We look after the switch rooms and control rooms in road tunnels, and right now somebody drives out to each one just to read gauges and push a broom. I want an indoor inspection robot that does the round by itself: it reads the gauges with a camera, sweeps the dust as it goes, and carries a fire extinguisher it can let off at a small fire at the foot of a cabinet. The stop button has to end that shot at once. We'd build about 20 a year for our own sites.

The rooms are dry and dusty, with narrow aisles, 1:12 ramps and floor trenches whose lids are sometimes off. Keep it under 600 mm wide, 700 long and 1,300 high, everything included, and under 80 kg. It should do 1 m/s, stop within half a metre on a level dusty floor, and stay put on a ramp with the power off. Gauges sit 0.9 to 2 m up and get read from about a metre away, on either side, without turning the robot. It should sweep a strip at least 450 mm wide. We run everything on 24 V; count on 120 W average and four hours a charge. The bottle is our standard one, 3 kg of clean agent, 130 mm across and 426 high over its lever. Later we may put a small arm on top, so allow 10 kg there.

Our own sheet-metal workshop will build it. There are two fitters and no money for moulds or press tools. I'd like parts and labour to stay under €10,000 each. The fitters also have to service it in the tunnel with hand tools, so a flat battery or a blocked brush can't mean stripping the whole thing.

# The design

**Five points on an uneven floor**

The ramp sets the drive. With the arm I count 86 kg, so a 1:12 slope pulls back with 86 × 9.81 × 0.083 = 70 N. Accelerating at 0.5 m/s² adds 43 N. On two 180 mm wheels that is 113 / 2 × 0.09 = 5.1 N m each to start and 3.2 N m to keep climbing. I buy hub motor wheels rated at 5 N m, 12 peak, each with a 6 N m spring-applied brake inside. At 640°/s they give 1.0 m/s. Separate gear motors would need shafts, bearings and brakes of our own, which is more work for two fitters.

The brushes decide where the castors go. A castor at each front corner would be the steadiest layout, but the side brushes need those corners. I take one castor at the nose and two under the tail. Three castors and two rigid drive wheels make five contacts, though. At the foot of the ramp the drive wheels would hang 211 × (1/12) / 2 = 9 mm clear, with the castor contacts 211 mm ahead and behind. So each wheel sits on a milled aluminium arm that swings 15 mm down and 2 mm up, against a rubber buffer.

The spring gives 2.5 N/mm × 43 mm = 107 N. Through levers of 160 and 115 mm that is 149 N at the tyre, and the wheel's own weight makes it about 190 N. The pivot lies 50 mm above the floor behind the wheel, so driving forward lifts the tyre a little. At a friction of 0.3 it keeps 190 / (1 + 0.3 × 50 / 115) = 168 N, and two tyres grip with 101 N. That is short of the 113 N needed, so on ramps the computer starts it at 0.3 m/s², which asks 70 + 26 = 96 N plus rolling drag. At the ramp foot, with the spring longer, the grip falls to about 77 N: 7 N over the slope's pull, which rolling drag may use up. So climbing on dust isn't shown: the drag must be measured, and stronger springs fitted if too little is left.

**Dust without suction**

The battery is 25.6 V × 25 Ah = 640 Wh. Its cells need a litre for about 250 Wh, so they fill 2.6 of the case's 5 litres. Aged to 80% it lasts 4.3 hours at 120 W. A 100 W suction fan would cut that to 2.3 hours, so the sweeper is mechanical. Two side brushes on 10 W gear motors throw dirt inward to a roller 148 mm wide, which lifts it over a sill into a two-litre stainless drawer behind. The roller hangs from a pivot and rests on its bristles, with about 7 N as it turns, so nobody has to set its height. Its drag is roughly 7 × 0.5 × 0.045 = 0.16 N m, against 0.27 from a 30 W motor through a 3:1 belt. Drag on the side brushes has to be measured against their 0.35 N m.

**A shot that can be ended**

The bottle stands upright behind the door, where it can be changed without lifting anything else. A self-locking actuator presses its lever with up to 300 N; the lever's real force must be measured. Letting go of the lever is too slow as a stop, because the rod moves at 15 mm/s. So a normally closed solenoid valve sits right at the nozzle, and its spring shuts it when the stop button or a power failure cuts the current. At 15 bar its 6 mm seat is held shut with 42 N, more than the coil's 10 N lifts directly. I buy a forced-lift type sold for 0 to 25 bar, but the first shot doesn't depend on that, because the valve opens before the gas arrives. It takes 0.03 s, while the rod needs 0.2 s to cross the 3 mm to the lever. A second shot, on a charged hose, does depend on it and is to be tested. Both valves can then shut 15 bar into the hose, and if the liquid in it warms, the pressure can pass the 25 bar that hose and valve are made for. So a relief valve sits on a tee in the hose, beside the bottle. It opens at 22 bar, and a fitter reaches its knob through the door and pulls it before undoing a clip.

The nozzle lies level, 106 mm above the floor. Its 30° cone is 0.54 m wide at one metre, and the robot aims by turning.

**The camera head**

With the lens 1.12 m up and a metre from the cabinet, the gauges lie between 12° below and 41° above level. The tilt runs from −20° to +90°. The pan turns endlessly on a slip ring, so there is no cable to unwind.

Both axes use a small stepper and a 5:1 belt. The ball weighs about 0.5 kg; if its centre lies 15 mm off the axis it asks 0.07 N m, and the drive is rated at 0.15. The turning head, about 1.5 kg within a 70 mm radius, asks 0.02 N m at 5 rad/s², against 0.3. Two sealed bearings carry the pan spindle and one each side carries the ball. The housing round the pan drive is a spun aluminium cup; the ball and yoke covers are printed nylon.

**Skin, frame and a weld that is never quite true**

I considered a self-supporting skin, which would save the frame. But the fitters must take panels off with the bottle and electronics still in place. So four 20 × 20 × 2 steel posts and two 4 mm plates carry everything above the base. If someone pushes with 120 N at the deck, each post sees 30 × 459 / 2 = 6,900 N mm on a section modulus of 787 mm³, about 9 MPa. The rear feet are turned 10° outward so that their M8 heads clear the castor blocks by 2 mm.

The skin is 1.2 mm steel, laser cut and folded, which suits our workshop and needs no press tools. The scanner lips, louvres, lamp inserts and wheel wells have shapes that don't fold. At 20 sets a year I have them printed in PA12, since moulds are ruled out.

The welded waist may end up 1 mm off. A 2 mm seam therefore separates the panels that stand on the base from those that hang on the frame, and 14 shims, picked from 0.5 to 2.5 mm, take up the difference at the top plate.

**Cables, assembly and service**

Each hub lead leaves the axle forward and goes up through a grommet in the tray; it has to flex as the arm swings. The main switch's cores are tied to the left rear post. The camera's leads run up through its hollow neck.

The base is built first: castors, arms, wheels, roller, glides. The frame is fitted out on the bench, bolted down with four M8, and then closed with skirts, battery, rear cover, deck and head.

For most service the robot stays on its wheels. Four screws free the rear cover, which unplugs itself; two more free the rear strap, and with its leads undone the battery slides out. Four more free the front skirt for scanner, valve and wheel driver. With the drawer out, the roller is cleaned from behind. The wheels, castors and the complete roller unit need the robot raised. A jack must lift its 76 kg, or 86 with the arm, and stands under the tray carry it. Where they bear, clear of brushes, castors and roller, is to be worked out, and so is the push that tips the raised robot.

**Against the brief**

- Size: met. About 520 mm wide over the turning brushes, 606 long from the screen frame to the stop button, 1,164 high with the ball tilted, against 600, 700 and 1,300.
- Mass: not shown without the arm, 76 kg by estimate and only 4 under the limit, to be weighed. A 10 kg arm makes it 86, which misses the 80 if the arm is to count; that is to be asked, and 6 kg would then have to go.
- Speed: met, 1.0 m/s.
- Stopping on the level: at a friction of 0.3, 2 × 190 × 0.3 = 114 N on 76 kg gives 1.5 m/s², so 0.33 m plus 0.03 m of delay. With the arm it is about 0.41 m. To be tested on real dust.
- Open trenches: the front sensors look about 0.6 m ahead of the castor, enough on the level. Going down a dusty ramp at 1 m/s the robot would need about 0.76 m, and 1.0 m with the arm. So the ramps are marked on its map, and from before the crest the computer holds it to 0.7 m/s. With the arm it then needs 0.7² / (2 × 0.51) + 0.02 = 0.5 m, to be tested. Behind, the two beams meet the floor 445 mm apart, outside both castors, so one open lid can pass between them: each castor's track needs a sensor.
- Holding on a ramp: the brakes do, 6 N m against 3.2. On dust the tyres may grip with as little as 77 N against 70, so it isn't shown and is to be tested; stronger springs would help.
- Sweeping: met, about 515 mm against 450.
- Gauges: met for height and side. Focus and legibility at a metre are to be tested.
- The round by itself: the software isn't in the model, and must be tested with scanner and dock.
- Dust inside: a fan blows in through a filter; whether that suffices is to be tested.
- Four hours: met on paper, 5.3 with a new battery drained fully; to be tested. At 80% of its capacity it is 25 × 25.6 × 0.8 / 120 = 4.3 hours, again drained fully and to be tested. That is too close to call, so the usable charge must be settled before release. An aged battery of 20 Ah would last only 3.4, so I carry 1 kg more.
- Extinguisher: the bottle fits and the valve fails shut; range, shot and how soon the stop button ends it are to be tested.
- Arm: the deck takes 100 N, about 37 MPa over its widest unsupported strip, but has no fixing holes until an arm is chosen, and the moment of its reach is to be checked then.
- Service with hand tools: met for the battery and for cleaning the roller. Missed for the wheels, the castors and the complete roller unit until the stands have their places. The side brushes' screws face the floor, 88 mm up, so changing one with the robot standing is to be tried.
- Price: not costed; quotes and hours must be added up against the €10,000 before release. Folded skins, printed parts without moulds and bought wheel units serve it.

The single nose castor is the main compromise. With the mass centred over the axle, a push toward a front corner at deck height would tip the robot at about 746 × 141 / 820 = 128 N. That is too little beside people, so a glide of folded 4 mm steel stands under each front corner, ahead of the brush. It ends 12 mm off the floor, because a ramp rises 102 / 12 = 8.5 mm between the castor and the glide's toe. Met 10° askew, it rises (102 × 0.98 + 194 × 0.17) / 12 = 11 mm at the outer corner, and beyond about 13° the glide would strike it, so the computer steers straight onto and off ramps. At 128 N the body leans 3.5° onto the glide. With its mass about 0.45 m up, that takes 22 mm from the 190 mm to the line between glide and tyre, so the push that tips it there is about 746 × 168 / 820 = 153 N. Whether that is enough beside people is to be tested, and so are the glides on ramps. Backward, with the rear castors turned by reversing, it is 746 × 163 / 820 = 148 N at most, and less as the springs lift the body; that is to be worked out, and may call for glides at the tail. Over a ramp crest the tyres reach their buffers after 2 mm, and the body then rocks over them. The tilt has no brake, so the ball may droop when the power is off.

Still to be drawn, as the model that follows lacks them: the stands' places, and a drop sensor for each rear castor's track. Release waits for them.

design.py (build123d, millimetres) builds the pieces and their assembly, and ends with product, the parts list, where each made piece names the folder of its shop programs. Its other words: bodies: what moves as one, the first standing still; joins: how the copies of a body hold; joints: a tree, each at 0 in the pose drawn; stops: copies that meet at the end of a range; couples: gears, screws, belts and cables; followers: pushed along until they touch; rolls: how it runs on the floor; springs: their two ends; cables: drawn only; order: each copy with the way it comes from, and how far; show: about six seconds of the product at work; along: threaded on before the wire is fixed; carries: the load of its use; yearly: how many are made in a year; spec: the ratings, loads, sizes and flows of such a product; drives: what moves each axis; tools: tool points with their payload. Part 1 of 6:

FILE: design.py
"""Indoor inspection robot: two hub wheels, a sweeper, an extinguisher and a pan-tilt camera. The nose points to -y, its left side to +x."""

import math
from functools import cache

from build123d import *


UP, DOWN, FRONT, REAR, LEFT, RIGHT = (0, 0, 1), (0, 0, -1), (0, -1, 0), (0, 1, 0), (1, 0, 0), (-1, 0, 0)
SIDES = (1, -1)
ON = (Align.CENTER, Align.CENTER, Align.MIN)
UNDER = (Align.CENTER, Align.CENTER, Align.MAX)
CUT = Mode.SUBTRACT
CLEAR = {2.5: 2.9, 3: 3.4, 4: 4.5, 5: 5.5, 6: 6.6, 8: 9}  # clearance holes, ISO 273
CLINCH_HOLE, SUNK_M4 = {4: 5.4, 6: 8.7}, 9
LEAD = 0.5  # lead-in of bores and spigots
EDGE_BREAK = 0.3  # on both sides of the cut edges that a hand meets
PIN_HOLE = 2.98  # reamed, a press for a 3 m6 pin
BELT_SLACK, BELT_TAKE_UP = 0.5, 1.5  # travel of a motor in its slots, inward and outward
BELT_SET, BELT_SHIFT = BELT_SLACK + BELT_TAKE_UP, (BELT_SLACK - BELT_TAKE_UP) / 2
PILOT = {2.2: 1.7, 2.9: 2.3, 4.2: 3.3}  # for tapping screws in nylon

# Body in plan
HALF, NOSE, LOW_NOSE, TAIL = 210, -280, -276, 285
VEE, CORNER_R = 10, 25  # each front facet leans back by VEE
SLOPE = math.tan(math.radians(VEE))
SKIN, FLANGE, SCREW_IN = 1.2, 21, 11  # panel sheet; its flanges, and their screws from the skin
SCREW_X = HALF - SCREW_IN
BACKED, SEAM_FLANGE = 24, 18  # flanges that end 1 short of the frame; those along the slanted seam
PLATE_IN, SEAM = 3.5, 0.8
STACK_GAP, SLANT_GAP = 2, 1.5  # level and slanted seams between the skins that stand on the tray and those that hang from the frame, whose waist may be welded 1 off

# Levels
TRAY_Z, TRAY_T = 120, 4
SKIRT_Z, BAND_Z, SLOT_Z, SLOT_TOP, WAIST_Z, DECK_Z, STEP_Z = TRAY_Z + TRAY_T, 230, 272, 312, 355, 820, 944
WAIST_T, TOP_T, DECK_T = 4, 4, 2
TOP_Z = DECK_Z - DECK_T  # upper face of the top plate
SHELL_TOP = TOP_Z - TOP_T
SHIM_T, SHIM_W = 1.5, 14  # folded parts that stand on the waist plate clear the top plate by a shim, picked from 0.5 to 2.5 to suit the welded frame
FLANGE_Z, STEP_FOOT = SHELL_TOP - SHIM_T, TOP_Z + SHIM_T + SKIN  # upper faces of the flanges under and over the top plate

# Seams and features of the skin
STEP_Y, STEP_NOSE, STEP_FLAT, STEP_HOLE_Z, STEP_TAB_ZS = 55, 11, 85, 885, (892, 915, 937)
SEAM_FOOT_Y = -88  # the slanted seam runs from here at the waist up to the step
BAND_FRONT, BAND_REAR = (-131, -210), (90, 160)  # y at the band's lower and upper edge
SKIRT_END, GROOVE_END, GROOVE_DEEP, SKIRT_BEVEL, SKIRT_SEAM = 180, 205, 12, (13, 18), 1.5
SLOT_BACK, RIB_FROM, RIB_GAP, RIB_PITCH, RIB_DEEP, LIP_NOTCH_X = -140, 150, 8, 17, 6, {"front": 104, "middle": 50}
LOUVRES, LOUVRE_PITCH, LOUVRE_GAP, LOUVRE_WALL = 6, 19, 9, 10
SCREEN_HALF, SCREEN_Z, SCREEN_SIDE, SCREEN_APEX, WINDOW_H, WINDOW_Y = 95, 666, 101, 126, 168, -264
DISPLAY_Z, EYE_Z, CARRIER_Y = 690, 612, -243
LAMP_X, LAMP_Z, LAMP_W, LAMP_H, LAMP_STUD, ARC_R, ARC_W, ARC_OFF = 139, 512, 47, 110, 64, 37, 7, -21
ANTENNA_AT = (196, 20)
VENT_AT, VENT_D = (-157, 205), 3  # perforation in each side of the skirt
DOOR_HALF, DOOR_DEEP, HINGE_ZS, LOCK_AT = 168, 16, (440, 730), (132, 590)
PANEL_Z, RELEASE_X, RESET_X, STOP_X, SWITCH_X, FAN_X, FAN_PITCH = 880, 182, 150, 108, 55, -155, 71.5  # switch panel
FILTER_W, FILTER_T, FILTER_WALL = 82, 10, 3  # mat before the fan
TAIL_Z, SONAR_X, SOCKET_X, SOCKET_DEEP, RECEIVER_Z = 185, 125, -85, 26, 212  # in the rear skirt
DIODE_X, DIODE_SIZE, COVER_PLUG_AT, COVER_PLUG, COVER_PLUG_NOSE, COVER_LUG_Z, COVER_LUG_D = 85, (36, 36, 14), (138, 150), (30, 40, 17), (22, 18, 8), 212, 12  # behind it
SONAR_DEEP, RECEIVER_DEEP, FLAME_DEEP, AIR_SIZE = 45, 35, 45, (50, 95, 22)
LOW_Z, LOW_Y, LOW_SONAR_X, FLAME_X, BRACKET_W, BRACKET_T = 102, -214, 97, -55, 40, 2  # sensors under the nose
GLIDE_X, GLIDE_Y, GLIDE_Z, GLIDE_W, GLIDE_T, GLIDE_FOOT, GLIDE_TOE = 177, -249, 12, 34, 4, 50, 14  # under the front corners, ahead of the brushes; a ramp rises 8.5 below them

# Running gear
AXLE_Y, WHEEL_R, TYRE_X, TYRE_W, ARCH_R = 50, 90, 168, 45, 100
# The body stands on three castors. Each drive wheel hangs on a leading arm, whose spring presses it down with 150 N; it follows a hollow of 15, as at the foot of an 8 degree ramp.
# A buffer lies 2 over each axle, so that the wheels steady the body when it is pushed.
PIVOT_Y, PIVOT_Z, PIVOT_D, SWING = 165, 50, 12, (-1, 7.5)
ROCKER_X, ROCKER_T, BUFFER_Y, BUFFER_H, BUFFER_TIP = 138, 22.8, 38, 10, 5
SPRING_Y, SPRING_D, SPRING_WIRE, SPRING_COILS, SPRING_FREE, SPRING_L, SEAT_T, SEAT_H = 5, 25, 2.5, 14, 113, 70, 3, 11  # 2.5 N/mm, 107 N as fitted
SPRING_Z = TRAY_Z - SEAT_T - SPRING_L
BLOCK_W, BLOCK_T, BLOCK_GAP, BLOCK_BRIDGE, BLOCK_EYE, BLOCK_PITCH = 50, 28, 25, 22, 14, 24
AXLE_D, AXLE_FLATS, CAP_X, CAP_D, CAP_T, BAR_L, BAR_W = 16, 14, 215, 164, 7, 120, 8
CASTORS = [(0, -185), (ROCKER_X, 237), (-ROCKER_X, 237)]
CASTOR_TURNS = (70, -90, -90)
CASTOR_D, CASTOR_W, CASTOR_H, CASTOR_TRAIL, CASTOR_PLATE, CASTOR_PITCH, CASTOR_T, CASTOR_BLOCK = 63, 24, 90, 24, 62, 48, 2.5, 65
CASTOR_BLOCK_H, CASTOR_BLOCK_PITCH = TRAY_Z - CASTOR_H, 20
WELL_GAP, WELL_T, WELL_EAR, WELL_SCREW = 3, 2, 3, (104, 11)  # wheel wells: gap to the tyre's side, wall, ears and their screws

# Sweeper
BRUSH_X, BRUSH_Y, BRUSH_TURNS, TUFTS, TUFT_LEAN = 150, -140, (-85, -72), 4, 38
HUB_Z, HUB_D, HUB_H, HUB_SCREW, HUB_PITCH, GEAR_OFF = 92, 24, 25.3, 17, 16, 7
TUFT_ROOT = (27, 87)  # radius and height of a tuft's ferrule
ROLLER_Y, ROLLER_Z, ROLLER_R, CHEEK_X, CHEEK_T, ROLLER_MOTOR_Z = 25, 45, 45, 78, 8, 92
ROLLER_TEETH, ROLLER_BELT, ROLLER_PULLEY_X, ROLLER_SHAFT_END, ROLLER_SCREW_X = (16, 48), 95, 87, 105, 60
# The roller unit trails from a pivot and rests on its bristles with about 7 N: it rides over 10 and follows 5 of wear.
FLOAT_AT, FLOAT, SHOULDER_D, SHOULDER_L, HANGER_W, HANGER_T, HANGER_SCREW = (-92, 104), (-2.5, 5), 6, 10, 24, 4, (7, 19)
TIE_AT, TIE_D, TIE_DEEP = (-88, 78), 14, 14  # bar between the cheeks
GUARD_SCREWS, GUARD_T, GUARD_EAR = [(5, 93), (-20, 34)], 1.6, 3  # y and z
HOOD_Y, HOOD_Z, HOOD_T, HOOD_WALL = -27, 24, 3, 2
FLAP_Z, FLAP_H, APRON_YS, APRON_ZS = 2, 42, (-15, 70), (4, 31)  # rubber before and beside the roller
DRAWER_HALF, DRAWER_Z, DRAWER_SILL, DRAWER_Y, DRAWER_T, RAIL_W, RAIL_H, RAIL_Y = 77, 18, 90, (80, 271), 1, 22, 22, (80, 270)
RAIL_FLARE, RAIL_MOUTH, RAIL_MAGNET = 5, 15, (13.5, -14)

# Frame and what it carries
POST, POST_WALL, POST_X, POST_YS, FOOT_T, FOOT_ARM, FOOT_SPLAY = 20, 2, 175, (-85, 250), 8, 25, 10
SCANNER_Y, SCANNER_D, PILLAR_H, SHELF_T = -208, 64, 100, 3
BATTERY, BATTERY_Y, STRAP_T, PAD_T = (240, 150, 140), 120, 1.5, 2
BATTERY_Z = SKIRT_Z + PAD_T
CHARGE_X, CHARGE_Z = 70, 235
DRIVER_Y, CONTACTOR_AT, CONTACT_Z, CONTACT_X = -100, (-141.5, 120), 180, 35  # the way behind the battery stays free
FUSE_AT = (105, 200)  # on the waist plate, behind the door
# The drop sensors look out and down from the upper lips and the louvres: place, tilt and splay. In front they watch the tracks of both tyres and of the castor,
# 0.6 m before that castor; behind, the floor just outside the tyres' tracks, 0.3 m beyond the rear castors.
DROP_AIMS = {"front": ((110, -214, 324), 60, 8), "middle": ((45, -214, 324), 60, -4.5), "rear": ((135, 260, 305), 40, 20)}
DROP_SIZE, DROP_GRIP = (42, 18, 16), 4
CONTACT_T, CONTACT_BOSS, CONTACT_SEAT, LUG_T, LUG_ARM, SPLIT_WASHER_T = 4, 24, 7, 0.8, 7.5, 0.9
CARRIER_T, LIP_T, FELT_T, PANE_T, ARC_T, FACE_T = 1.5, 2, 3, 3, 5, 2
DRIVER, DRIVER_SOCKETS, POLE_AT, HUB_HOLE, WHEEL_HOLE, ROLLER_HOLE, NOSE_HOLE = (150, 97, 31), 8, (85, 50), (152, -25), (97, 22), (-35.5, -40), (95, -156)
WIRE_WINDOW, WAIST_WINDOW, TOP_WINDOW, POST_HOLE, TIE_ZS = 105, (107.5, 76.5), (107.5, 147.5), (168, 218), (440, 585, 730)
SMALL_HOLE, LEAD_HOLE, BIG_HOLE = 9, 18, 30  # for grommets
RACK_Y, RACK_HALF, RACK_T, EAR_T, CABLE_SLOT, CABLE_SLOT_Z = 0, 152, 2, 2, (240, 22), 630
BOTTLE_Y, BOTTLE_D, BOTTLE_H, CRADLE_T, BAND_ZS = 185, 130, 335, 2, (70, 200)
LEVER_AT, LEVER_RISE, TRIGGER_Y, TRIGGER_STROKE = (172, 740), 20, 235, 30
SHOE_Z, SHOE_W, SHOE_H, SHOE_DEEP, SHOE_FLOOR, SHOE_SCREW = 777, 56, 26, 26, 8, 17  # it meets the lever with the bottle up to 35 degrees askew
# The nozzle lies level under the nose and is aimed at the base of a fire by turning the robot. 1 m away its cone is 0.54 m wide and reaches from the floor to 0.37 m; it empties the bottle in 9 s.
NOZZLE_Y, NOZZLE_Z, NOZZLE_D, NOZZLE_CONE, NOZZLE_L, NOZZLE_STEM, NOZZLE_FLATS = -232, 106, 3.5, 30, 16, 20, 10
SHUTOFF_Z, SHUTOFF_W, SHUTOFF_SEAT, SHUTOFF_INLET, SHUTOFF_COIL, PLUNGER_L, PLUNGER_LIFT = 131, 28, 27, 33, (44, 80), 30, 4  # solenoid valve on its stem; heights from the valve's foot
HOSE_DOWN, HOSE_TURNS, HOSE_R, OUTLET_Z = (-110, 95), ((-75, 290), -140), 44, 712
HOSE_WAY = (-4, OUTLET_Z - WAIST_Z)  # through the cradle
RELIEF_Z, RELIEF_HALF = 520, 8  # relief valve in the hose's upright run; half the width of its tee

# Camera
CAMERA_Y, TILT_Z = -80, 1101
FOOT_R, FOOT_H, FOOT_SQUARE, PEDESTAL, PEDESTAL_T, SPACER_H, CAMERA_BOLT = 90.5, 55, 114, 110, 5, 50, 46  # bolts on a 130 circle
PEDESTAL_Z = DECK_Z + SPACER_H
CABLE_HOOD_T, HOOD_SLEEVE, HOOD_COLLAR, HOOD_BOLTS = 3, 9, 0.8, [(s * CAMERA_BOLT, -CAMERA_BOLT) for s in SIDES]  # flanged steel sleeves take the bolts' load
PIPE_D, PIPE_BORE, PIPE_SPIGOT, NECK_Z, NECK_D, NECK_H, LOCK_Z = 45, 35, 41, 901, 52, 20, 911
TAB_Z, TAB_W, TAB_H, TAB_T = 891, 9, 19, 2.5  # strip on the left of the neck pipe
BOWL_Z, BOWL_H, BOWL_T, BOWL_RS, BOWL_BOLT_R, BOWL_HOLE = 949, 81, 1.5, (50, 68, 76), 39, 62
HOUSING_Z, HOUSING_D, HOUSING_FLANGE, HOUSING_T, STANDOFF_H, PAN_PLATE_T = BOWL_Z + BOWL_T, 34, 88, 7.5, 35, 2
PAN_PLATE_Z = HOUSING_Z + HOUSING_T + STANDOFF_H
PAN_STACK, RING_PCD = 34, 42  # length over both pan bearings; the slip ring's screws
HEAD_TEETH, PAN_BELT, TILT_BELT, PULLEY_W = (16, 80), 90, 125, 9
FLOOR_Z, FLOOR_T, YOKE_X, YOKE_HALF, YOKE_T, SPINDLE_PCD = 1012, 6, 46, 30, 3, 27
YOKE_R, ARM_R, SILL_Z, COVER_T = 68, 38, 1048, 2
PANEL_HALF, PANEL_TOP, APRON_HALF, LINE_W = 24, 33, 31, 0.6  # seam lines of the arms' side panels and of the apron
BALL_R, BALL_HALF, BALL_T, BALL_SPLIT, FACE_R, FACE_Y = 61, 44.5, 3.5, 18, 43.5, -46
LENS_Z, LENS_D, TORCH_Z, TORCH_D, TRUNNION_PITCH = 18, 43, -25, 22, 24
TILT_RANGE, TILT_OVER, TILT_PIN_R, TILT_PIN_AT = (-20, 90), 3, 20, -145  # two pins in curved grooves stop the ball just past its range
TILT_PIN = (TILT_PIN_R * math.cos(math.radians(TILT_PIN_AT)), TILT_PIN_R * math.sin(math.radians(TILT_PIN_AT)))
TILT_HOME, HOME_L, CUP_WAY, CUP_WAY_D = (12, -34), 12, -28, 7  # tilt home switch, its length; x of the leads past the slip ring


def at(x, y, z, way=UP, across=None):
    """A place whose own z points the given way."""
    return Location(Plane((x, y, z), x_dir=across, z_dir=way))


def grid(dx, dy, x=0, y=0):
    return [(x + i * dx / 2, y + j * dy / 2) for i in SIDES for j in SIDES]


def ring(r, count, first=0):
    return [(r * math.cos(a), r * math.sin(a)) for a in (math.radians(first + 360 * k / count) for k in range(count))]


def facet(side, along, inset=0, nose=NOSE):
    """A point in plan on a front facet: so far from the crease, so far behind the skin."""
    c, s = math.cos(math.radians(VEE)), math.sin(math.radians(VEE))
    return side * (along * c - inset * s), nose + along * s + inset * c


def on_line(ys, z, z0=BAND_Z, z1=WAIST_Z):
    """y of a slanted seam at height z."""
    return ys[0] + (ys[1] - ys[0]) * (z - z0) / (z1 - z0)


def centres(teeth, belt, pitch):
    """Distance of two pulleys under an endless toothed belt."""
    r1, r2 = (n * pitch / (2 * math.pi) for n in teeth)
    c = belt * pitch / 2
    for _ in range(40):
        a = math.asin((r2 - r1) / c)
        c = (belt * pitch - r1 * (math.pi - 2 * a) - r2 * (math.pi + 2 * a)) / (2 * math.cos(a))
    return c


ROLLER_C, PAN_C, TILT_C = centres(ROLLER_TEETH, ROLLER_BELT, 3), centres(HEAD_TEETH, PAN_BELT, 2), centres(HEAD_TEETH, TILT_BELT, 2)
ROLLER_MOTOR_Y = ROLLER_Y - math.sqrt(ROLLER_C**2 - (ROLLER_MOTOR_Z - ROLLER_Z) ** 2)
TILT_MOTOR_Z = TILT_Z - TILT_C

# Screw patterns in plan but for the lid's and the camera's
SKIRT_TABS, NOSE_TABS, BAND_TABS, SIDE_SCREW_YS = (-190, -90, 163), (45, 155), (-115, -45, 75), (15,)
CORNER_SCREW = (196, 205)
NOSE_SCREWS = [facet(s, along, SCREW_IN, LOW_NOSE) for s in SIDES for along in NOSE_TABS]
SKIRT_SCREWS = [(s * SCREW_X, y) for s in SIDES for y in SKIRT_TABS]
TAIL_SCREWS, COVER_LUGS = [(s * 110, TAIL - SCREW_IN) for s in SIDES], [(s * POST_X, COVER_LUG_Z) for s in SIDES]  # the lugs in x and z
LOW_LIP_SCREWS = [facet(1, 45, 13, LOW_NOSE), facet(1, 160, 13, LOW_NOSE)]
HIGH_LIP_SCREWS = [facet(1, 45, 13), facet(1, 160, 13)]
LOUVRE_RIBS = (7.6, 92.5)
LOUVRE_SCREWS = [(HALF - 13, 222)] + [(x, TAIL - 12) for x in LOUVRE_RIBS]
SHELL_SCREWS = [facet(s, 110, SCREW_IN) for s in SIDES] + [(s * SCREW_X, y) for s in SIDES for y in (-170, 10)]
STEP_SCREWS = [(s * SCREW_X, y) for s in SIDES for y in (115, 215)]
LID_SIDE_SCREWS = [(s * SCREW_X, y) for s in SIDES for y in (72, 163, 262)]
LID_REAR_SCREWS = [(86 * k, TAIL - SCREW_IN) for k in range(-2, 3)]
DECK_SCREWS = [(s * 120, 70) for s in SIDES]
CAMERA_BOLTS = grid(2 * CAMERA_BOLT, 2 * CAMERA_BOLT, 0, CAMERA_Y)
CASTOR_BOLTS = grid(CASTOR_PITCH, CASTOR_PITCH, *CASTORS[0])
CASTOR_SCREWS = [p for x, y in CASTORS[1:] for p in grid(CASTOR_PITCH, CASTOR_PITCH, x, y)]
CASTOR_BLOCK_SCREWS = [(x + s * CASTOR_BLOCK_PITCH / 2, y) for x, y in CASTORS[1:] for s in SIDES]
FOOT_BOLTS = [(s * (POST_X + u), y + v) for y, splay in zip(POST_YS, (0, FOOT_SPLAY)) for u, v in ring(FOOT_ARM, 1, splay - 90) for s in SIDES]
POSTS = [(s * POST_X, y) for y in POST_YS for s in SIDES]
BLOCK_SCREWS = [(s * ROCKER_X + k * BLOCK_PITCH / 2, PIVOT_Y) for s in SIDES for k in SIDES]
BUFFERS, SPRINGS = ([(s * ROCKER_X, y) for s in SIDES] for y in (BUFFER_Y, SPRING_Y))
WELL_SCREWS = [(s * (TYRE_X - WELL_GAP + WELL_SCREW[1]), AXLE_Y + k * WELL_SCREW[0]) for s in SIDES for k in SIDES]
GEAR_HOLES = [(x - GEAR_OFF, y) for x, y in ring(15.5, 6) if abs(y) > 1]  # four of the gearbox's six, about its shaft
BRUSH_SCREWS = [(s * (BRUSH_X + x), BRUSH_Y + y) for s in SIDES for x, y in GEAR_HOLES]
HANGER_SCREWS = [(s * (CHEEK_X + CHEEK_T + HANGER_SCREW[1]), FLOAT_AT[0] + k * HANGER_SCREW[0]) for s in SIDES for k in SIDES]
HOOD_SCREWS = grid(110, 22, 0, HOOD_Y + 24)
BRACKETS, BRACKET_HOLES = (LOW_SONAR_X, -LOW_SONAR_X, FLAME_X), [(s * 14, 13) for s in SIDES]
BRACKET_SCREWS = [(x + u, LOW_Y + v) for x in BRACKETS for u, v in BRACKET_HOLES]
GLIDE_HOLES = [(s * 9, 31) for s in SIDES]
GLIDE_SCREWS = [(s * GLIDE_X + u, GLIDE_Y + v) for s in SIDES for u, v in GLIDE_HOLES]
RAIL_X, RAIL_PITCH, RAIL_GRIP = DRAWER_HALF + 0.5, 150, 7
RAIL_SCREWS = grid(2 * (RAIL_X + 16.5), RAIL_PITCH, 0, sum(RAIL_Y) / 2)
PILLARS = grid(96, 56, 0, SCANNER_Y)
SCANNER_HOLES = grid(36, 36)
STRAP_SCREWS = grid(30, BATTERY[1] + 26, 0, BATTERY_Y)
BATTERY_STOP_X, BATTERY_STOP_Y, BATTERY_STOP_HOLES = BATTERY[0] / 2 + 0.2, 68, [(s * 11, -13) for s in SIDES]
BATTERY_STOP_SCREWS = [(s * (BATTERY_STOP_X - v), BATTERY_STOP_Y + u) for s in SIDES for u, v in BATTERY_STOP_HOLES]
DRIVER_HOLES, CONTACTOR_HOLES, FUSE_HOLES, DROP_HOLES, AIR_HOLES = grid(140, 70), [(0, s * 26) for s in SIDES], [(0, s * 29) for s in SIDES], [(s * 17, 0) for s in SIDES], [(0, s * 40) for s in SIDES]
BASE_UNIT_SCREWS = [(x + u, y + v) for (x, y), holes in (((0, DRIVER_Y), DRIVER_HOLES), (CONTACTOR_AT, CONTACTOR_HOLES)) for u, v in holes]
FUSE_SCREWS = [(FUSE_AT[0] + u, FUSE_AT[1] + v) for u, v in FUSE_HOLES]
DIODE_HOLES, COVER_PLUG_HOLES = ([(0, s * v) for s in SIDES] for v in (12, 15))
DIODE_SCREWS, COVER_PLUG_SCREWS = ([(x + u, z + v) for u, v in holes] for (x, z), holes in (((DIODE_X, TAIL_Z), DIODE_HOLES), (COVER_PLUG_AT, COVER_PLUG_HOLES)))  # x and z
COVER_SOCKET_Y = TAIL - SKIN - 2 * COVER_PLUG[2] - 0.8  # 0.8 between the halves' faces
AIR_SCREWS = [(u, PANEL_Z + v) for u, v in AIR_HOLES]  # x and z
RACK_FOOT_SCREWS, RACK_TOP_SCREWS = ([(s * 145, RACK_Y + y) for s in SIDES] for y in (12, 46))
CRADLE_SCREWS = [(s * 12, BOTTLE_Y - BOTTLE_D / 2 - 16) for s in SIDES]
TRIGGER_SCREWS = grid(52, 26, 0, TRIGGER_Y)
BEZEL_SCREWS = grid(150, 172, 0, SCREEN_Z)  # x and z
DISPLAY_SCREWS, EYE_SCREWS = grid(140, 70, 0, DISPLAY_Z), [(s * 12, EYE_Z) for s in SIDES]
# On the electronics plate: x and z of the middle, width, height and depth, screws, sockets
RACK = {
    "Computer": ((-45, 726), (190, 130, 55), grid(160, 144), 8),
    "Router": ((102, 726), (80, 110, 30), [(0, s * 62) for s in SIDES], 4),
    "Converter": ((102, 420), (74, 74, 32), [(0, s * 44) for s in SIDES], 2),
    "Safety relay": ((20, 420), (45, 90, 60), [(s * 29.5, 0) for s in SIDES], 3),
    "Fuse block": ((-85, 420), (126, 60, 35), [(0, s * 37) for s in SIDES], 9),
}
RACK_UNIT_SCREWS = [(x + u, z + v) for (x, z), _, holes, _ in RACK.values() for u, v in holes]
CONTROL_AT, CONTROL_SIZE, STEPPER_AT, STEPPER_SIZE, BOARD_T, BOARD_EDGE, BOARD_LIFT = (-60, 560), (140, 90), (90, 560), (90, 80), 1.6, 5, 8
CONTROL_HOLES = [(i * (CONTROL_SIZE[0] / 2 - BOARD_EDGE), j * (CONTROL_SIZE[1] / 2 - BOARD_EDGE)) for i in (-1, 0, 1) for j in SIDES]
STEPPER_HOLES = grid(STEPPER_SIZE[0] - 2 * BOARD_EDGE, STEPPER_SIZE[1] - 2 * BOARD_EDGE)
BOARD_SCREWS = [(x - u, z + v) for (x, z), holes in ((CONTROL_AT, CONTROL_HOLES), (STEPPER_AT, STEPPER_HOLES)) for u, v in holes]
CONTROL_PLUGS = {"drive": (52, -37), "right brush": (39, -37), "roller": (26, -37), "left brush": (-25, -37), "bars": (-37, -37), "logic": (-50, -37),
                 "fan": (52, 37), "right lamp": (40, 37), "link": (26, 37), "trigger": (12, 37), "left lamp": (-12, 37), "head link": (-26, 37), "arm": (-40, 37), "permit": (-53, 37), "valve": (40, 5)}
STEPPER_PLUGS = {"supply": (25, -32), "bus": (5, -32), "stop": (-12, -33), "pan": (25, 32), "home": (9, 32), "head": (-14, 32)}
LAMP_BOARD, LAMP_PLUG, LAMP_HOLES, BOARD_HOLE = (50, 138), (-5, 0), [(0, s * LAMP_STUD) for s in SIDES], 3.2
# In the camera, about its axes
PAN_STANDOFFS, PAN_HOME, PAN_MOTOR_PITCH, TILT_MOTOR_PITCH = [(27, 13), (-27, 13), (0, -30)], (-37, -8), 26, 23
CHEEK_Y, COVER_SCREW_X = 21, -20
SPINDLE_HOLES, BOWL_BOLTS, RING_HOLES = ring(SPINDLE_PCD / 2, 4, 45), ring(BOWL_BOLT_R, 4, 45), ring(RING_PCD / 2, 3, 90)
ARM_BORES = [((53, 1132), 15, True), ((63, 1068), 14, False), ((65, 1038), 12, False)]  # x and z; how far before the seam its notch begins, and whether that opens upward
ARM_SCREWS, ARM_BORE_D, SILL_EDGE = [(s * x, z) for s in SIDES for (x, z), _, _ in ARM_BORES], 4.8, 36
BALL_SCREWS = [(s * x, z) for s in SIDES for x, z in ((31, 27), (20, -42))]
CHASSIS_SCREWS, ZOOM_SCREW_YS, CHASSIS_Y, CHASSIS_T, ZOOM_UNDER = [(s * 22, -20) for s in SIDES], (-20, -2), 10, 1.5, -3


# ---------------------------------------------------------------- features

def block(x0, x1, y0, y1, z0, z1, mode=Mode.ADD):
    with Locations(((x0 + x1) / 2, (y0 + y1) / 2, (z0 + z1) / 2)):
        Box(abs(x1 - x0), abs(y1 - y0), abs(z1 - z0), mode=mode)


def boss(d, height, places, mode=Mode.ADD):
    """Cylinders that stand on the places."""
    with Locations(*places):
        Cylinder(d / 2, height, align=ON, mode=mode)


def holes(d, depth, places):
    """Holes that go into the faces at the places."""
    with Locations(*places):
        Cylinder(d / 2, depth, align=UNDER, mode=CUT)


def bore(d, thick, x, y, z):
    """A bore along z from z upward, with a lead-in at each end."""
    r = d / 2
    profile = [(0, 0), (r + LEAD, 0), (r, LEAD), (r, thick - LEAD), (r + LEAD, thick), (0, thick)]
    add(Pos(x, y, z) * Solid.revolve(Face(Wire.make_polygon([(u, 0, v) for u, v in profile])), 360, Axis.Z), mode=CUT)


def slots(d, depth, points, z, turn=90):
    """Holes in which a belt is set; they are drawn out along y, or at turn 0 along x, and most to the minus side."""
    with BuildSketch(Plane.XY.offset(z)) as sketch, Locations(*points), Locations(Rot(0, 0, turn) * Pos(BELT_SHIFT, 0)):
        SlotOverall(d + BELT_SET, d)
    extrude(sketch.sketch, amount=-depth, mode=CUT)


def level(points, z, way=UP):
    return [at(x, y, z, way) for x, y in points]


def upright(points, y, way=REAR):
    return [at(x, y, z, way) for x, z in points]


def prism(points, plane, depth, mode=Mode.ADD, round_by=0):
    """A polygon on a plane, extruded along its normal."""
    face = Face(Wire.make_polygon(points))
    face = face.fillet_2d(round_by, face.vertices()) if round_by else face
    extrude(plane * face, amount=depth, dir=plane.z_dir, mode=mode)


def window(x0, x1, y0, y1, z, depth, r=10):
    prism([(x0, y0), (x1, y0), (x1, y1), (x0, y1)], Plane.XY.offset(z), depth, CUT, r)


def wire_windows(middle, z, depth):
    (x, y), half = middle, WIRE_WINDOW / 2
    for s in SIDES:
        window(s * x - half, s * x + half, y - half, y + half, z, depth)


def turned(profile, mode=Mode.ADD):
    """A closed outline of (radius, z) revolved about z."""
    revolve(Face(Wire.make_polygon([(r, 0, z) for r, z in profile])), Axis.Z, mode=mode)


def strip(points, t, radii=None):
    """Section of a bent sheet: one face runs through the points, the metal lies to its left. The inside radii are t unless given."""
    points = [Vector(*p) for p in points]
    ways = [(b - a).normalized() for a, b in zip(points, points[1:])]
    lefts = [Vector(-w.Y, w.X) for w in ways]
    edges = [Edge.make_line(points[k], points[k] + lefts[k] * t) for k in (0, -1)]
    for off in (0, t):
        last = points[0] + lefts[0] * off
        for k, r in enumerate(radii or [t] * (len(points) - 2)):
            turn = math.atan2(ways[k].cross(ways[k + 1]).Z, ways[k].dot(ways[k + 1]))
            lead = (r + t * (turn > 0)) * math.tan(abs(turn) / 2)
            a, b = points[k + 1] - ways[k] * lead + lefts[k] * off, points[k + 1] + ways[k + 1] * lead + lefts[k + 1] * off
            edges += [Edge.make_line(last, a), Edge.make_tangent_arc(a, ways[k], b)]
            last = b
        edges.append(Edge.make_line(last, points[-1] + lefts[-1] * off))
    return Face(Wire.combine(edges)[0])


def folded(points, t, plane, depth, radii=None):
    extrude(plane * strip(points, t, radii), amount=depth, dir=plane.z_dir)


def flange(a, b, inward, up, width=FLANGE, t=SKIN, trim=(0, 0)):
    """A square flange with its two reliefs on the sheet's edge from a to b. up points into the wall; trim mitres the ends."""
    a, b, inward, up = Vector(a), Vector(b), Vector(inward).normalized(), Vector(up).normalized()
    along, root = (b - a).normalized(), 2 * t + 1
    relief = Face(Wire.make_polygon([a - along * t + inward * u + up * v for u, v in ((-1, -1), (t + 1, -1), (t + 1, root), (-1, root))]))
    extrude(relief, amount=(b - a).length + 2 * t, dir=along, mode=CUT)
    bend = Solid.extrude(Plane(a, inward, inward.cross(up)) * strip([(0, root), (0, 0), (root, 0)], t), b - a)
    leaf = Wire.make_polygon([a + inward * root, b + inward * root, b + inward * width - along * trim[1], a + inward * width + along * trim[0]])
    add([bend, Solid.extrude(Face(leaf), up * t)])


def break_edges(panel, under=math.inf):
    """Chamfers the outline, slots and vents of a thin panel on both sides; its holes for screws, nuts and units stay as cut."""
    beside = {}
    for face in panel.faces():
        narrow = 2 * face.area / sum(edge.length for edge in face.edges()) < SKIN
        for edge in face.edges():
            beside.setdefault(edge, []).append((narrow, face.normal_at(edge @ 0.5)))
    square = [edge for edge, (a, *others) in beside.items() for b in others if a[0] != b[0] and abs(a[1].dot(b[1])) < 0.1 and edge.center().Z < under]
    chamfer([edge for edge in square if not edge.is_closed or math.isclose(edge.length, math.pi * VENT_D)], EDGE_BREAK)


def side_flange(side, y0, y1, z, up, width=FLANGE):
    flange((side * HALF, y0, z), (side * HALF, y1, z), (-side, 0, 0), up, width)


def facet_flange(side, s0, s1, z, up, nose=NOSE):
    flange((*facet(side, s0, 0, nose), z), (*facet(side, s1, 0, nose), z), (-side * SLOPE, 1, 0), up)


def seam_flange(side, way, gap=0):
    """Stiffens the slanted edge of the panel that lies behind (way 1) or before (-1) the seam."""
    low, high = Vector(side * HALF, SEAM_FOOT_Y + way * gap, WAIST_Z), Vector(side * HALF, STEP_Y + way * gap, DECK_Z)
    along = (high - low).normalized()
    flange(low + along * 30, high - along * 34, (-side, 0, 0), (0, way * along.Z, -way * along.Y), SEAM_FLANGE)


def plan(inset=0, nose=NOSE, rear=TAIL):
    """The body's outline, so far inside the skin and cut off at rear."""
    x, tip = HALF - inset, nose + inset / math.cos(math.radians(VEE))
    face = Face(Wire.make_polygon([(0, tip), (x, tip + x * SLOPE), (x, rear), (-x, rear), (-x, tip + x * SLOPE)]))
    return face.fillet_2d(CORNER_R - inset, [v for v in face.vertices() if abs(v.X) > 1 and v.Y < tip + x * SLOPE + 1])


def slab(face, z0, z1, mode=Mode.ADD):
    extrude(Plane.XY.offset(z0) * face, amount=z1 - z0, dir=UP, mode=mode)


def behind(ys, z0, z1, x0, x1, way=1, gap=0):
    """Cuts away what lies behind (way 1) or before (-1) a slanted seam, between two x."""
    low, high = z0 - 20, z1 + 20
    prism([(on_line(ys, low, z0, z1) - way * gap, low), (way * 400, low), (way * 400, high), (on_line(ys, high, z0, z1) - way * gap, high)], Plane.YZ.offset(x0), x1 - x0, CUT)


def handed(side):
    if side < 0:
        mirror(about=Plane.YZ, mode=Mode.REPLACE)


def both(points):
    return [(s * x, y) for s in SIDES for x, y in points]


def lamp_place(side):
    """On the skin at a lamp's middle: x runs outward along the facet, z out of it."""
    return at(side * LAMP_X, NOSE + LAMP_X * SLOPE, LAMP_Z, (side * SLOPE, -1, 0), (side, SLOPE, 0))


def drop_place(aim, side=1):
    """On the face of a drop sensor; its beam leaves along -z."""
    (x, y, z), tilt, splay = DROP_AIMS[aim]
    tilt, splay = math.radians(tilt), math.radians(splay)
    out = Vector(side * math.sin(splay), math.copysign(math.cos(splay), y), 0)
    return at(side * x, y, z, Vector(UP) * math.cos(tilt) - out * math.sin(tilt), (out.Y, -out.X, 0))


def drop_seat(aim, low, high):
    """A slanted seat between two corners, with the way for the beam and two sunk screws"""
    place, reach, w, h = drop_place(aim), 70, DROP_SIZE[0] + 4, DROP_SIZE[1] + 4
    add(place * Solid.make_box(w, h, reach, Plane((-w / 2, -h / 2, -reach))) & Solid.make_box(*(Vector(high) - Vector(low)), Plane(low)))
    holes(14, reach, [place])
    holes(CLEAR[3], DROP_GRIP, [place * Pos(u, v) for u, v in DROP_HOLES])
    holes(6.5, reach, [place * Pos(u, v, -DROP_GRIP) for u, v in DROP_HOLES])


def hexagon(inset=0):
    x, side, apex = SCREEN_HALF - inset, SCREEN_SIDE - inset, SCREEN_APEX - inset
    return [(u, SCREEN_Z + v) for u, v in ((0, apex), (-x, side), (-x, -side), (0, -apex), (x, -side), (x, side))]


def facing(y):
    """The plane of x and z at y, which looks to the front."""
    return Plane.XZ.offset(-y)


# ---------------------------------------------------------------- skin

def make_front_shell(deburred=True):
    shoulder = NOSE + HALF * SLOPE
    with BuildPart() as shell:
        folded([(-HALF, STEP_Y), (-HALF, shoulder), (0, NOSE), (HALF, shoulder), (HALF, STEP_Y)], SKIN, Plane.XY.offset(WAIST_Z), FLANGE_Z - WAIST_Z, (CORNER_R - SKIN, SKIN, CORNER_R - SKIN))
        behind((SEAM_FOOT_Y, STEP_Y), WAIST_Z, DECK_Z, -HALF - 1, HALF + 1, gap=SEAM)
        for s in SIDES:
            for z, up, end in ((WAIST_Z, UP, SEAM_FOOT_Y - 6), (FLANGE_Z, DOWN, STEP_Y - 10)):
                facet_flange(s, 16, 186, z, up)
                side_flange(s, -216, end, z, up)
            seam_flange(s, -1, SEAM)
            with BuildSketch(Plane(lamp_place(s))):
                SlotOverall(LAMP_H, LAMP_W, rotation=90)
            extrude(amount=-2, mode=CUT)
        prism(hexagon(3), facing(WINDOW_Y + 8), 30, CUT)
        holes(CLINCH_HOLE[4], SKIN, level(SHELL_SCREWS, FLANGE_Z) + level(both([(SCREW_X, BAND_TABS[0])]), WAIST_Z + SKIN))
        holes(CLEAR[4], SKIN, level(both(HIGH_LIP_SCREWS), WAIST_Z + SKIN))
        if deburred:
            break_edges(shell.part)
    return shell.part


def make_side_panel(side=1, deburred=True):
    jamb, rebate, top = DOOR_HALF + 2, TAIL - DOOR_DEEP, STEP_FOOT
    with BuildPart() as panel:
        folded([(HALF, SEAM_FOOT_Y), (HALF, TAIL), (jamb, TAIL), (jamb, rebate), (jamb - 16, rebate)], SKIN, Plane.XY.offset(WAIST_Z), top - WAIST_Z)  # door jamb
        behind((SEAM_FOOT_Y, STEP_Y), WAIST_Z, DECK_Z, HALF - 5, HALF + 1, way=-1)
        side_flange(1, SEAM_FOOT_Y + 6, TAIL - 38, WAIST_Z, UP)
        side_flange(1, STEP_Y + 5, TAIL - 38, top, DOWN)
        seam_flange(1, 1)
        holes(CLINCH_HOLE[4], SKIN, level([(SCREW_X, y) for y in BAND_TABS[1:] + SIDE_SCREW_YS], WAIST_Z + SKIN))
        holes(CLEAR[4], SKIN, level([CORNER_SCREW], WAIST_Z + SKIN) + level(STEP_SCREWS[:2], top))
        if deburred:
            break_edges(panel.part)
        handed(side)
    return panel.part


def make_band_panel(side=1, deburred=True):
    foot = BAND_Z + STACK_GAP
    low, high = Vector(HALF, on_line(BAND_FRONT, foot), foot), Vector(HALF, BAND_FRONT[1], WAIST_Z)
    way = (high - low).normalized()
    with BuildPart() as panel:
        prism([(low.Y, foot), (on_line(BAND_REAR, foot), foot), (BAND_REAR[1], WAIST_Z), (BAND_FRONT[1], WAIST_Z)], Plane.YZ.offset(HALF - SKIN), SKIN)
        flange(low + way * 5, high - way * 14, RIGHT, (0, way.Z, -way.Y), 14)
        side_flange(1, BAND_FRONT[0] + 26, BAND_TABS[2] - 10, foot, UP, BACKED)
        holes(9, SKIN, level([(SCREW_X, BAND_TABS[1])], foot + SKIN))  # for the driver
        for y in BAND_TABS:
            side_flange(1, y - 15, y + 15, WAIST_Z, DOWN)
        holes(CLEAR[4], SKIN, level([(SCREW_X, y) for y in BAND_TABS], WAIST_Z))
        if deburred:
            break_edges(panel.part)
        handed(side)
    return panel.part


NOSE_END = (HALF - SKIRT_BEVEL[0], LOW_NOSE + (HALF - SKIRT_BEVEL[0]) * SLOPE)  # the seam between front and side skirt


def make_front_skirt(deburred=True):
    """It comes off forward with the lower lips, and gives scanner and shut-off valve."""
    x, y = NOSE_END
    with BuildPart() as skirt:
        folded([(-x, y + 14), (-x, y), (0, LOW_NOSE), (x, y), (x, y + 14)], SKIN, Plane.XY.offset(SKIRT_Z), BAND_Z - SKIRT_Z)
        for s in SIDES:  # flanges and tabs
            facet_flange(s, 16, 180, BAND_Z, DOWN, LOW_NOSE)
            for along in NOSE_TABS:
                facet_flange(s, along - 15, along + 15, SKIRT_Z, UP, LOW_NOSE)
        holes(CLINCH_HOLE[4], SKIN, level(NOSE_SCREWS, SKIRT_Z + SKIN))
        holes(CLEAR[4], SKIN, level(both(LOW_LIP_SCREWS), BAND_Z))
        if deburred:
            break_edges(skirt.part)
    return skirt.part


def make_side_skirt(side=1, deburred=True):
    (x, y), (wide, long) = NOSE_END, SKIRT_BEVEL
    with BuildPart() as skirt:
        folded([(x + SKIRT_SEAM, y + SKIRT_SEAM * long / wide), (HALF, y + long), (HALF, SKIRT_END)], SKIN, Plane.XY.offset(SKIRT_Z), BAND_Z - SKIRT_Z)
        holes(2 * ARCH_R, SKIN, [at(HALF, AXLE_Y, WHEEL_R, LEFT)])
        side_flange(1, -203, SKIRT_END - 4, BAND_Z, DOWN, BACKED)  # flange and tabs
        for tab in SKIRT_TABS:
            side_flange(1, tab - 13, tab + 13, SKIRT_Z, UP)
        holes(CLINCH_HOLE[4], SKIN, level([(SCREW_X, tab) for tab in SKIRT_TABS], SKIRT_Z + SKIN))
        with Locations(at(HALF, *VENT_AT, LEFT, REAR)), GridLocations(11, 8, 5, 3):
            Cylinder(VENT_D / 2, 4, mode=CUT)
        if deburred:
            break_edges(skirt.part)
        handed(side)
    return skirt.part


def make_rear_skirt(deburred=True):
    half = [(HALF - GROOVE_DEEP, SKIRT_END + 1), (HALF - GROOVE_DEEP, GROOVE_END), (HALF, GROOVE_END), (HALF, TAIL)]
    with BuildPart() as skirt:
        folded(half + [(-x, y) for x, y in half[::-1]], SKIN, Plane.XY.offset(SKIRT_Z), BAND_Z - SKIRT_Z)
        flange((-170, TAIL, SKIRT_Z), (170, TAIL, SKIRT_Z), FRONT, UP)
        flange((-185, TAIL, BAND_Z), (185, TAIL, BAND_Z), FRONT, DOWN)
        for s in SIDES:
            side_flange(s, GROOVE_END + 6, POST_YS[1] - 16, BAND_Z, DOWN, BACKED)
        holes(CLEAR[4], SKIN, level(both(LOUVRE_SCREWS), BAND_Z))
        holes(9, SKIN, level(both(LOUVRE_SCREWS[1:]), SKIRT_Z + SKIN))  # for the driver
        holes(CLINCH_HOLE[4], SKIN, level(TAIL_SCREWS, SKIRT_Z + SKIN))
        holes(CONTACT_BOSS + 0.4, SKIN, upright(both([(CONTACT_X, CONTACT_Z)]), TAIL))
        for d, points in ((18.2, both([(SONAR_X, TAIL_Z)])), (20.2, [(SOCKET_X, TAIL_Z)]), (12.2, [(0, RECEIVER_Z)]), (CLEAR[3], DIODE_SCREWS + COVER_PLUG_SCREWS)):
            holes(d, SKIN, upright(points, TAIL))
        holes(CLEAR[4], SKIN, upright([(0, CONTACT_Z + s * 9) for s in SIDES], TAIL))
        with BuildSketch(facing(TAIL)), Locations(*COVER_LUGS):
            SlotOverall(CLEAR[4] + STACK_GAP, CLEAR[4], rotation=90)
        extrude(amount=SKIN, mode=CUT)
        if deburred:
            break_edges(skirt.part)
    return skirt.part


def make_deck():
    with BuildPart() as deck:
        slab(plan(-1.5, rear=STEP_Y - 1.5), TOP_Z, DECK_Z)
        block(-183, 183, STEP_Y - 5, 85, TOP_Z, DECK_Z)  # tongue under the rear housing
        holes(CLEAR[6], DECK_T, level(CAMERA_BOLTS, DECK_Z))
        holes(CLEAR[4], DECK_T, level(DECK_SCREWS, DECK_Z))
        holes(7, DECK_T, level(RACK_TOP_SCREWS, DECK_Z))  # room for the screws' tips
        holes(BIG_HOLE, DECK_T, level([(0, CAMERA_Y)], DECK_Z))
    return deck.part


def make_rear_housing(deburred=True):
    low, high = STEP_FOOT, STEP_Z - SKIN
    with BuildPart() as housing:
        folded([(HALF, STEP_Y), (HALF, TAIL), (-HALF, TAIL), (-HALF, STEP_Y)], SKIN, Plane.XY.offset(low), high - low)
        for s in SIDES:
            side_flange(s, STEP_Y + 5, TAIL - 8, high, DOWN)
            side_flange(s, STEP_Y + 35, TAIL - 45, low, UP)
            block(s * (HALF - 4), s * HALF, TAIL - 7, TAIL, high - 2 * SKIN - 1, high, CUT)  # corner relief
        flange((-185, TAIL, high), (185, TAIL, high), FRONT, DOWN)
        holes(CLINCH_HOLE[4], SKIN, level(LID_SIDE_SCREWS + LID_REAR_SCREWS, high))
        holes(CLEAR[4], SKIN, level(STEP_SCREWS, low + SKIN))
        holes(9, SKIN, level(STEP_SCREWS, high))  # for the driver
        holes(22.3, SKIN, upright([(STOP_X, PANEL_Z), (SWITCH_X, PANEL_Z)], TAIL))  # IEC 60947-5-1 panel holes
        holes(16.2, SKIN, upright([(RESET_X, PANEL_Z), (RELEASE_X, PANEL_Z)], TAIL))
        holes(CLEAR[3], SKIN, upright(AIR_SCREWS, TAIL))
        holes(CLEAR[4], SKIN, upright(grid(FAN_PITCH, FAN_PITCH, FAN_X, PANEL_Z), TAIL))
        with BuildSketch(facing(TAIL)):  # fan grille
            for k in range(-4, 5):
                with Locations((FAN_X, PANEL_Z + 8 * k)):
                    SlotOverall(round(2 * math.sqrt(37**2 - (8 * k) ** 2)), 5)
            with Locations((0, PANEL_Z)), GridLocations(0, 8, 1, 8):  # room air from the fan leaves through the air sensor
                SlotOverall(36, 4)
        extrude(amount=SKIN, mode=CUT)
        if deburred:
            break_edges(housing.part)
    return housing.part


STEP_EDGE = HALF - 2.5
STEP_CHEEK = Vector(STEP_EDGE - STEP_FLAT, STEP_Y - STEP_NOSE).normalized()
ANTENNA_WAY = at(*(Vector(STEP_FLAT, STEP_NOSE, DECK_Z + 9) + STEP_CHEEK * 99), (STEP_CHEEK.Y, -STEP_CHEEK.X, 0))  # for the antenna's lead


def make_housing_front(deburred=True):
    edge, top = STEP_EDGE, STEP_Z - SKIN
    with BuildPart() as front:
        folded([(-edge, STEP_Y), (-STEP_FLAT, STEP_NOSE), (STEP_FLAT, STEP_NOSE), (edge, STEP_Y)], SKIN, Plane.XY.offset(DECK_Z + 0.5), top - DECK_Z - 0.5)
        flange((5 - STEP_FLAT, STEP_NOSE, top), (STEP_FLAT - 5, STEP_NOSE, top), REAR, DOWN, 16, trim=(2, 2))
        for s in SIDES:
            start = Vector(s * STEP_FLAT, STEP_NOSE, top)
            way = (Vector(s * edge, STEP_Y, top) - start).normalized()
            flange(start + way * 5, start + way * 105, (-s * way.Y, s * way.X, 0), DOWN, 16, trim=(2, 0))
            holes(3, SKIN, [at(*(Vector(s * edge, STEP_Y, STEP_HOLE_Z) - way * 5), (s * way.Y, -s * way.X, 0))])
            with Locations(*[at(s * edge, STEP_Y, z, (s * way.Y, -s * way.X, 0), way) for z in STEP_TAB_ZS]):  # tabs that keep the gap to the housing even
                Box(2, 3, SKIN, align=UNDER)
        holes(SMALL_HOLE, SKIN, [ANTENNA_WAY])
        if deburred:
            break_edges(front.part, under=top - 4)  # the lid covers the rest
    return front.part


def make_housing_lid():
    with BuildPart() as lid:
        prism([(HALF, STEP_Y), (HALF, TAIL), (-HALF, TAIL), (-HALF, STEP_Y), (-STEP_FLAT, STEP_NOSE), (STEP_FLAT, STEP_NOSE)], Plane.XY.offset(STEP_Z - SKIN), SKIN, round_by=2)
        holes(CLEAR[4], SKIN, level(LID_SIDE_SCREWS + LID_REAR_SCREWS, STEP_Z))
    return lid.part


def make_door(deburred=True):
    low, high = WAIST_Z + 2, STEP_FOOT - 2
    with BuildPart() as door:
        folded([(DOOR_HALF, TAIL - DOOR_DEEP), (DOOR_HALF, TAIL), (-DOOR_HALF, TAIL), (-DOOR_HALF, TAIL - DOOR_DEEP)], SKIN, Plane.XY.offset(low), high - low)
        for z, up in ((low, UP), (high, DOWN)):
            flange((6 - DOOR_HALF, TAIL, z), (DOOR_HALF - 6, TAIL, z), FRONT, up, DOOR_DEEP - 2)
        with BuildSketch(facing(TAIL)), Locations(LOCK_AT):  # cam lock hole, 19.2 with flats of 16.2
            Circle(9.6)
            Rectangle(20, 16.2, mode=Mode.INTERSECT)
        extrude(amount=SKIN, mode=CUT)
        if deburred:
            break_edges(door.part)
    return door.part

def lip_body(nose, z0, z1, room):
    """Half of a black lip, with the two grooves round its corner; room: the heights between which it is hollow."""
    slab(plan(0, nose, BAND_FRONT[0]), z0, z1)
    grooves = Solid.extrude(plan(-1, nose, 0), Vector(0, 0, RIB_GAP)) - Solid.extrude(plan(RIB_DEEP, nose, 0), Vector(0, 0, RIB_GAP))
    grooves &= Solid.make_box(HALF, -nose, RIB_GAP, Plane((RIB_FROM, nose, 0)))
    for s in SIDES:
        add(Pos(0, 0, (z0 + z1 - RIB_GAP + s * RIB_PITCH) / 2) * grooves, mode=CUT)
    block(-HALF - 1, 0.1, nose - 1, 0, z0, z1, CUT)  # parted at the crease to fit the printer
    block(0, HALF - 16, SLOT_BACK, 0, z0, z1, CUT)
    behind(BAND_FRONT, BAND_Z, WAIST_Z, HALF - 16, HALF + 1, gap=SLANT_GAP)
    inner = HALF - 19
    prism([(3, nose + 4), (RIB_FROM - 4, nose + 4 + (RIB_FROM - 7) * SLOPE), (RIB_FROM - 4, nose + 36), (inner, nose + 46), (inner, SLOT_BACK - 3), (3, SLOT_BACK - 3)], Plane.XY.offset(room[0]), room[1] - room[0], CUT)


def make_lower_lip(side=1):
    with BuildPart() as lip:
        lip_body(LOW_NOSE, BAND_Z, SLOT_Z, (BAND_Z, SLOT_Z - 3))
        boss(11, SLOT_Z - BAND_Z - 1, level(LOW_LIP_SCREWS, BAND_Z))
        holes(PILOT[4.2], 14, level(LOW_LIP_SCREWS, BAND_Z, DOWN))
        holes(SCANNER_D + 2, SLOT_Z - BAND_Z, level([(0, SCANNER_Y)], SLOT_Z))
        block(0, SCANNER_D / 2 + 1, SCANNER_Y, SLOT_BACK, BAND_Z, SLOT_Z, CUT)  # open to the rear, so that it slides off the scanner
        block(HALF - BACKED - 1, HALF, NOSE_END[1] + 1, 0, BAND_Z, BAND_Z + SEAM, CUT)  # clears the side skirt
        handed(side)
    return lip.part


def make_upper_lip(side=1):
    seat = WAIST_Z - WAIST_T
    with BuildPart() as lip:
        lip_body(NOSE, SLOT_TOP, WAIST_Z, (SLOT_TOP + 3, WAIST_Z))
        slab(plan(PLATE_IN - 0.5), seat, WAIST_Z, CUT)
        boss(11, seat - SLOT_TOP - 1, level(HIGH_LIP_SCREWS, SLOT_TOP + 1))
        block(0.1, HALF - 16, SLOT_BACK - 3, SLOT_BACK, SLOT_Z + STACK_GAP, SLOT_TOP)  # back wall of the slot
        block(0.1, SCANNER_D / 2, SLOT_BACK - 3, SLOT_BACK, SLOT_Z, SLOT_TOP)
        block(0.1, SCANNER_D / 2, SCANNER_Y + 18, SLOT_BACK, SLOT_Z - 3, SLOT_Z)  # tongue in the lower lip's opening
        holes(SCANNER_D + 4, 3, level([(0, SCANNER_Y)], SLOT_Z))
        for aim in ("front", "middle") if side > 0 else ("front",):
            drop_seat(aim, (0, NOSE + 24, SLOT_TOP + 1), (HALF, 0, seat))
            x = LIP_NOTCH_X[aim]
            block(x - 6, x + 6, SLOT_BACK - 3, SLOT_BACK, seat - 14, seat, CUT)  # for the sensor's lead
        holes(PILOT[4.2], 14, level(HIGH_LIP_SCREWS, seat))
        handed(side)
    return lip.part


def make_louvre(side=1):
    """It is screwed on the rear skirt; its rim laps the waist plate's edge."""
    top, inner, back = WAIST_Z - STACK_GAP, HALF - LOUVRE_WALL, TAIL - LOUVRE_WALL
    seat, deep = top - WAIST_T, TAIL - 19
    with BuildPart() as louvre:
        prism([(HALF, BAND_REAR[0]), (HALF, TAIL), (0.1, TAIL), (0.1, back), (inner, back), (inner, BAND_REAR[0])], Plane.XY.offset(BAND_Z), top - BAND_Z)
        for k in range(LOUVRES):
            z = BAND_Z + 10 + k * LOUVRE_PITCH
            prism([(HALF, 0), (HALF, TAIL), (0, TAIL), (0, back + 3), (inner + 3, back + 3), (inner + 3, 0)], Plane.XY.offset(z), LOUVRE_GAP, CUT)
            for x in (15, 100):  # air outlets
                block(x, x + 70, back, TAIL, z + 2, z + LOUVRE_GAP - 2, CUT)
        behind(BAND_REAR, BAND_Z, WAIST_Z, inner - 1, HALF + 1, way=-1, gap=SLANT_GAP)
        block(0, HALF - PLATE_IN + 0.5, 0, TAIL - PLATE_IN + 0.5, seat, top, CUT)
        prism([(inner, BAND_REAR[0] + 10), (inner, back), (0.1, back), (0.1, deep), (HALF - BACKED, deep), (HALF - BACKED, BAND_REAR[0] + 10)], Plane.XY.offset(BAND_Z), 4)  # foot and ribs
        for x in LOUVRE_RIBS:
            block(x - 7.5, x + 7.5, deep, back, BAND_Z, seat)
        boss(11, 16, level(LOUVRE_SCREWS[:1], BAND_Z))
        holes(PILOT[4.2], 13, level(LOUVRE_SCREWS, BAND_Z, DOWN))
        block(0, HALF, 0, SKIRT_END + 1, BAND_Z, BAND_Z + SEAM, CUT)  # clears the side skirt
        drop_seat("rear", (0, 0, BAND_Z), (inner, back + 2, seat))
        handed(side)
    return louvre.part
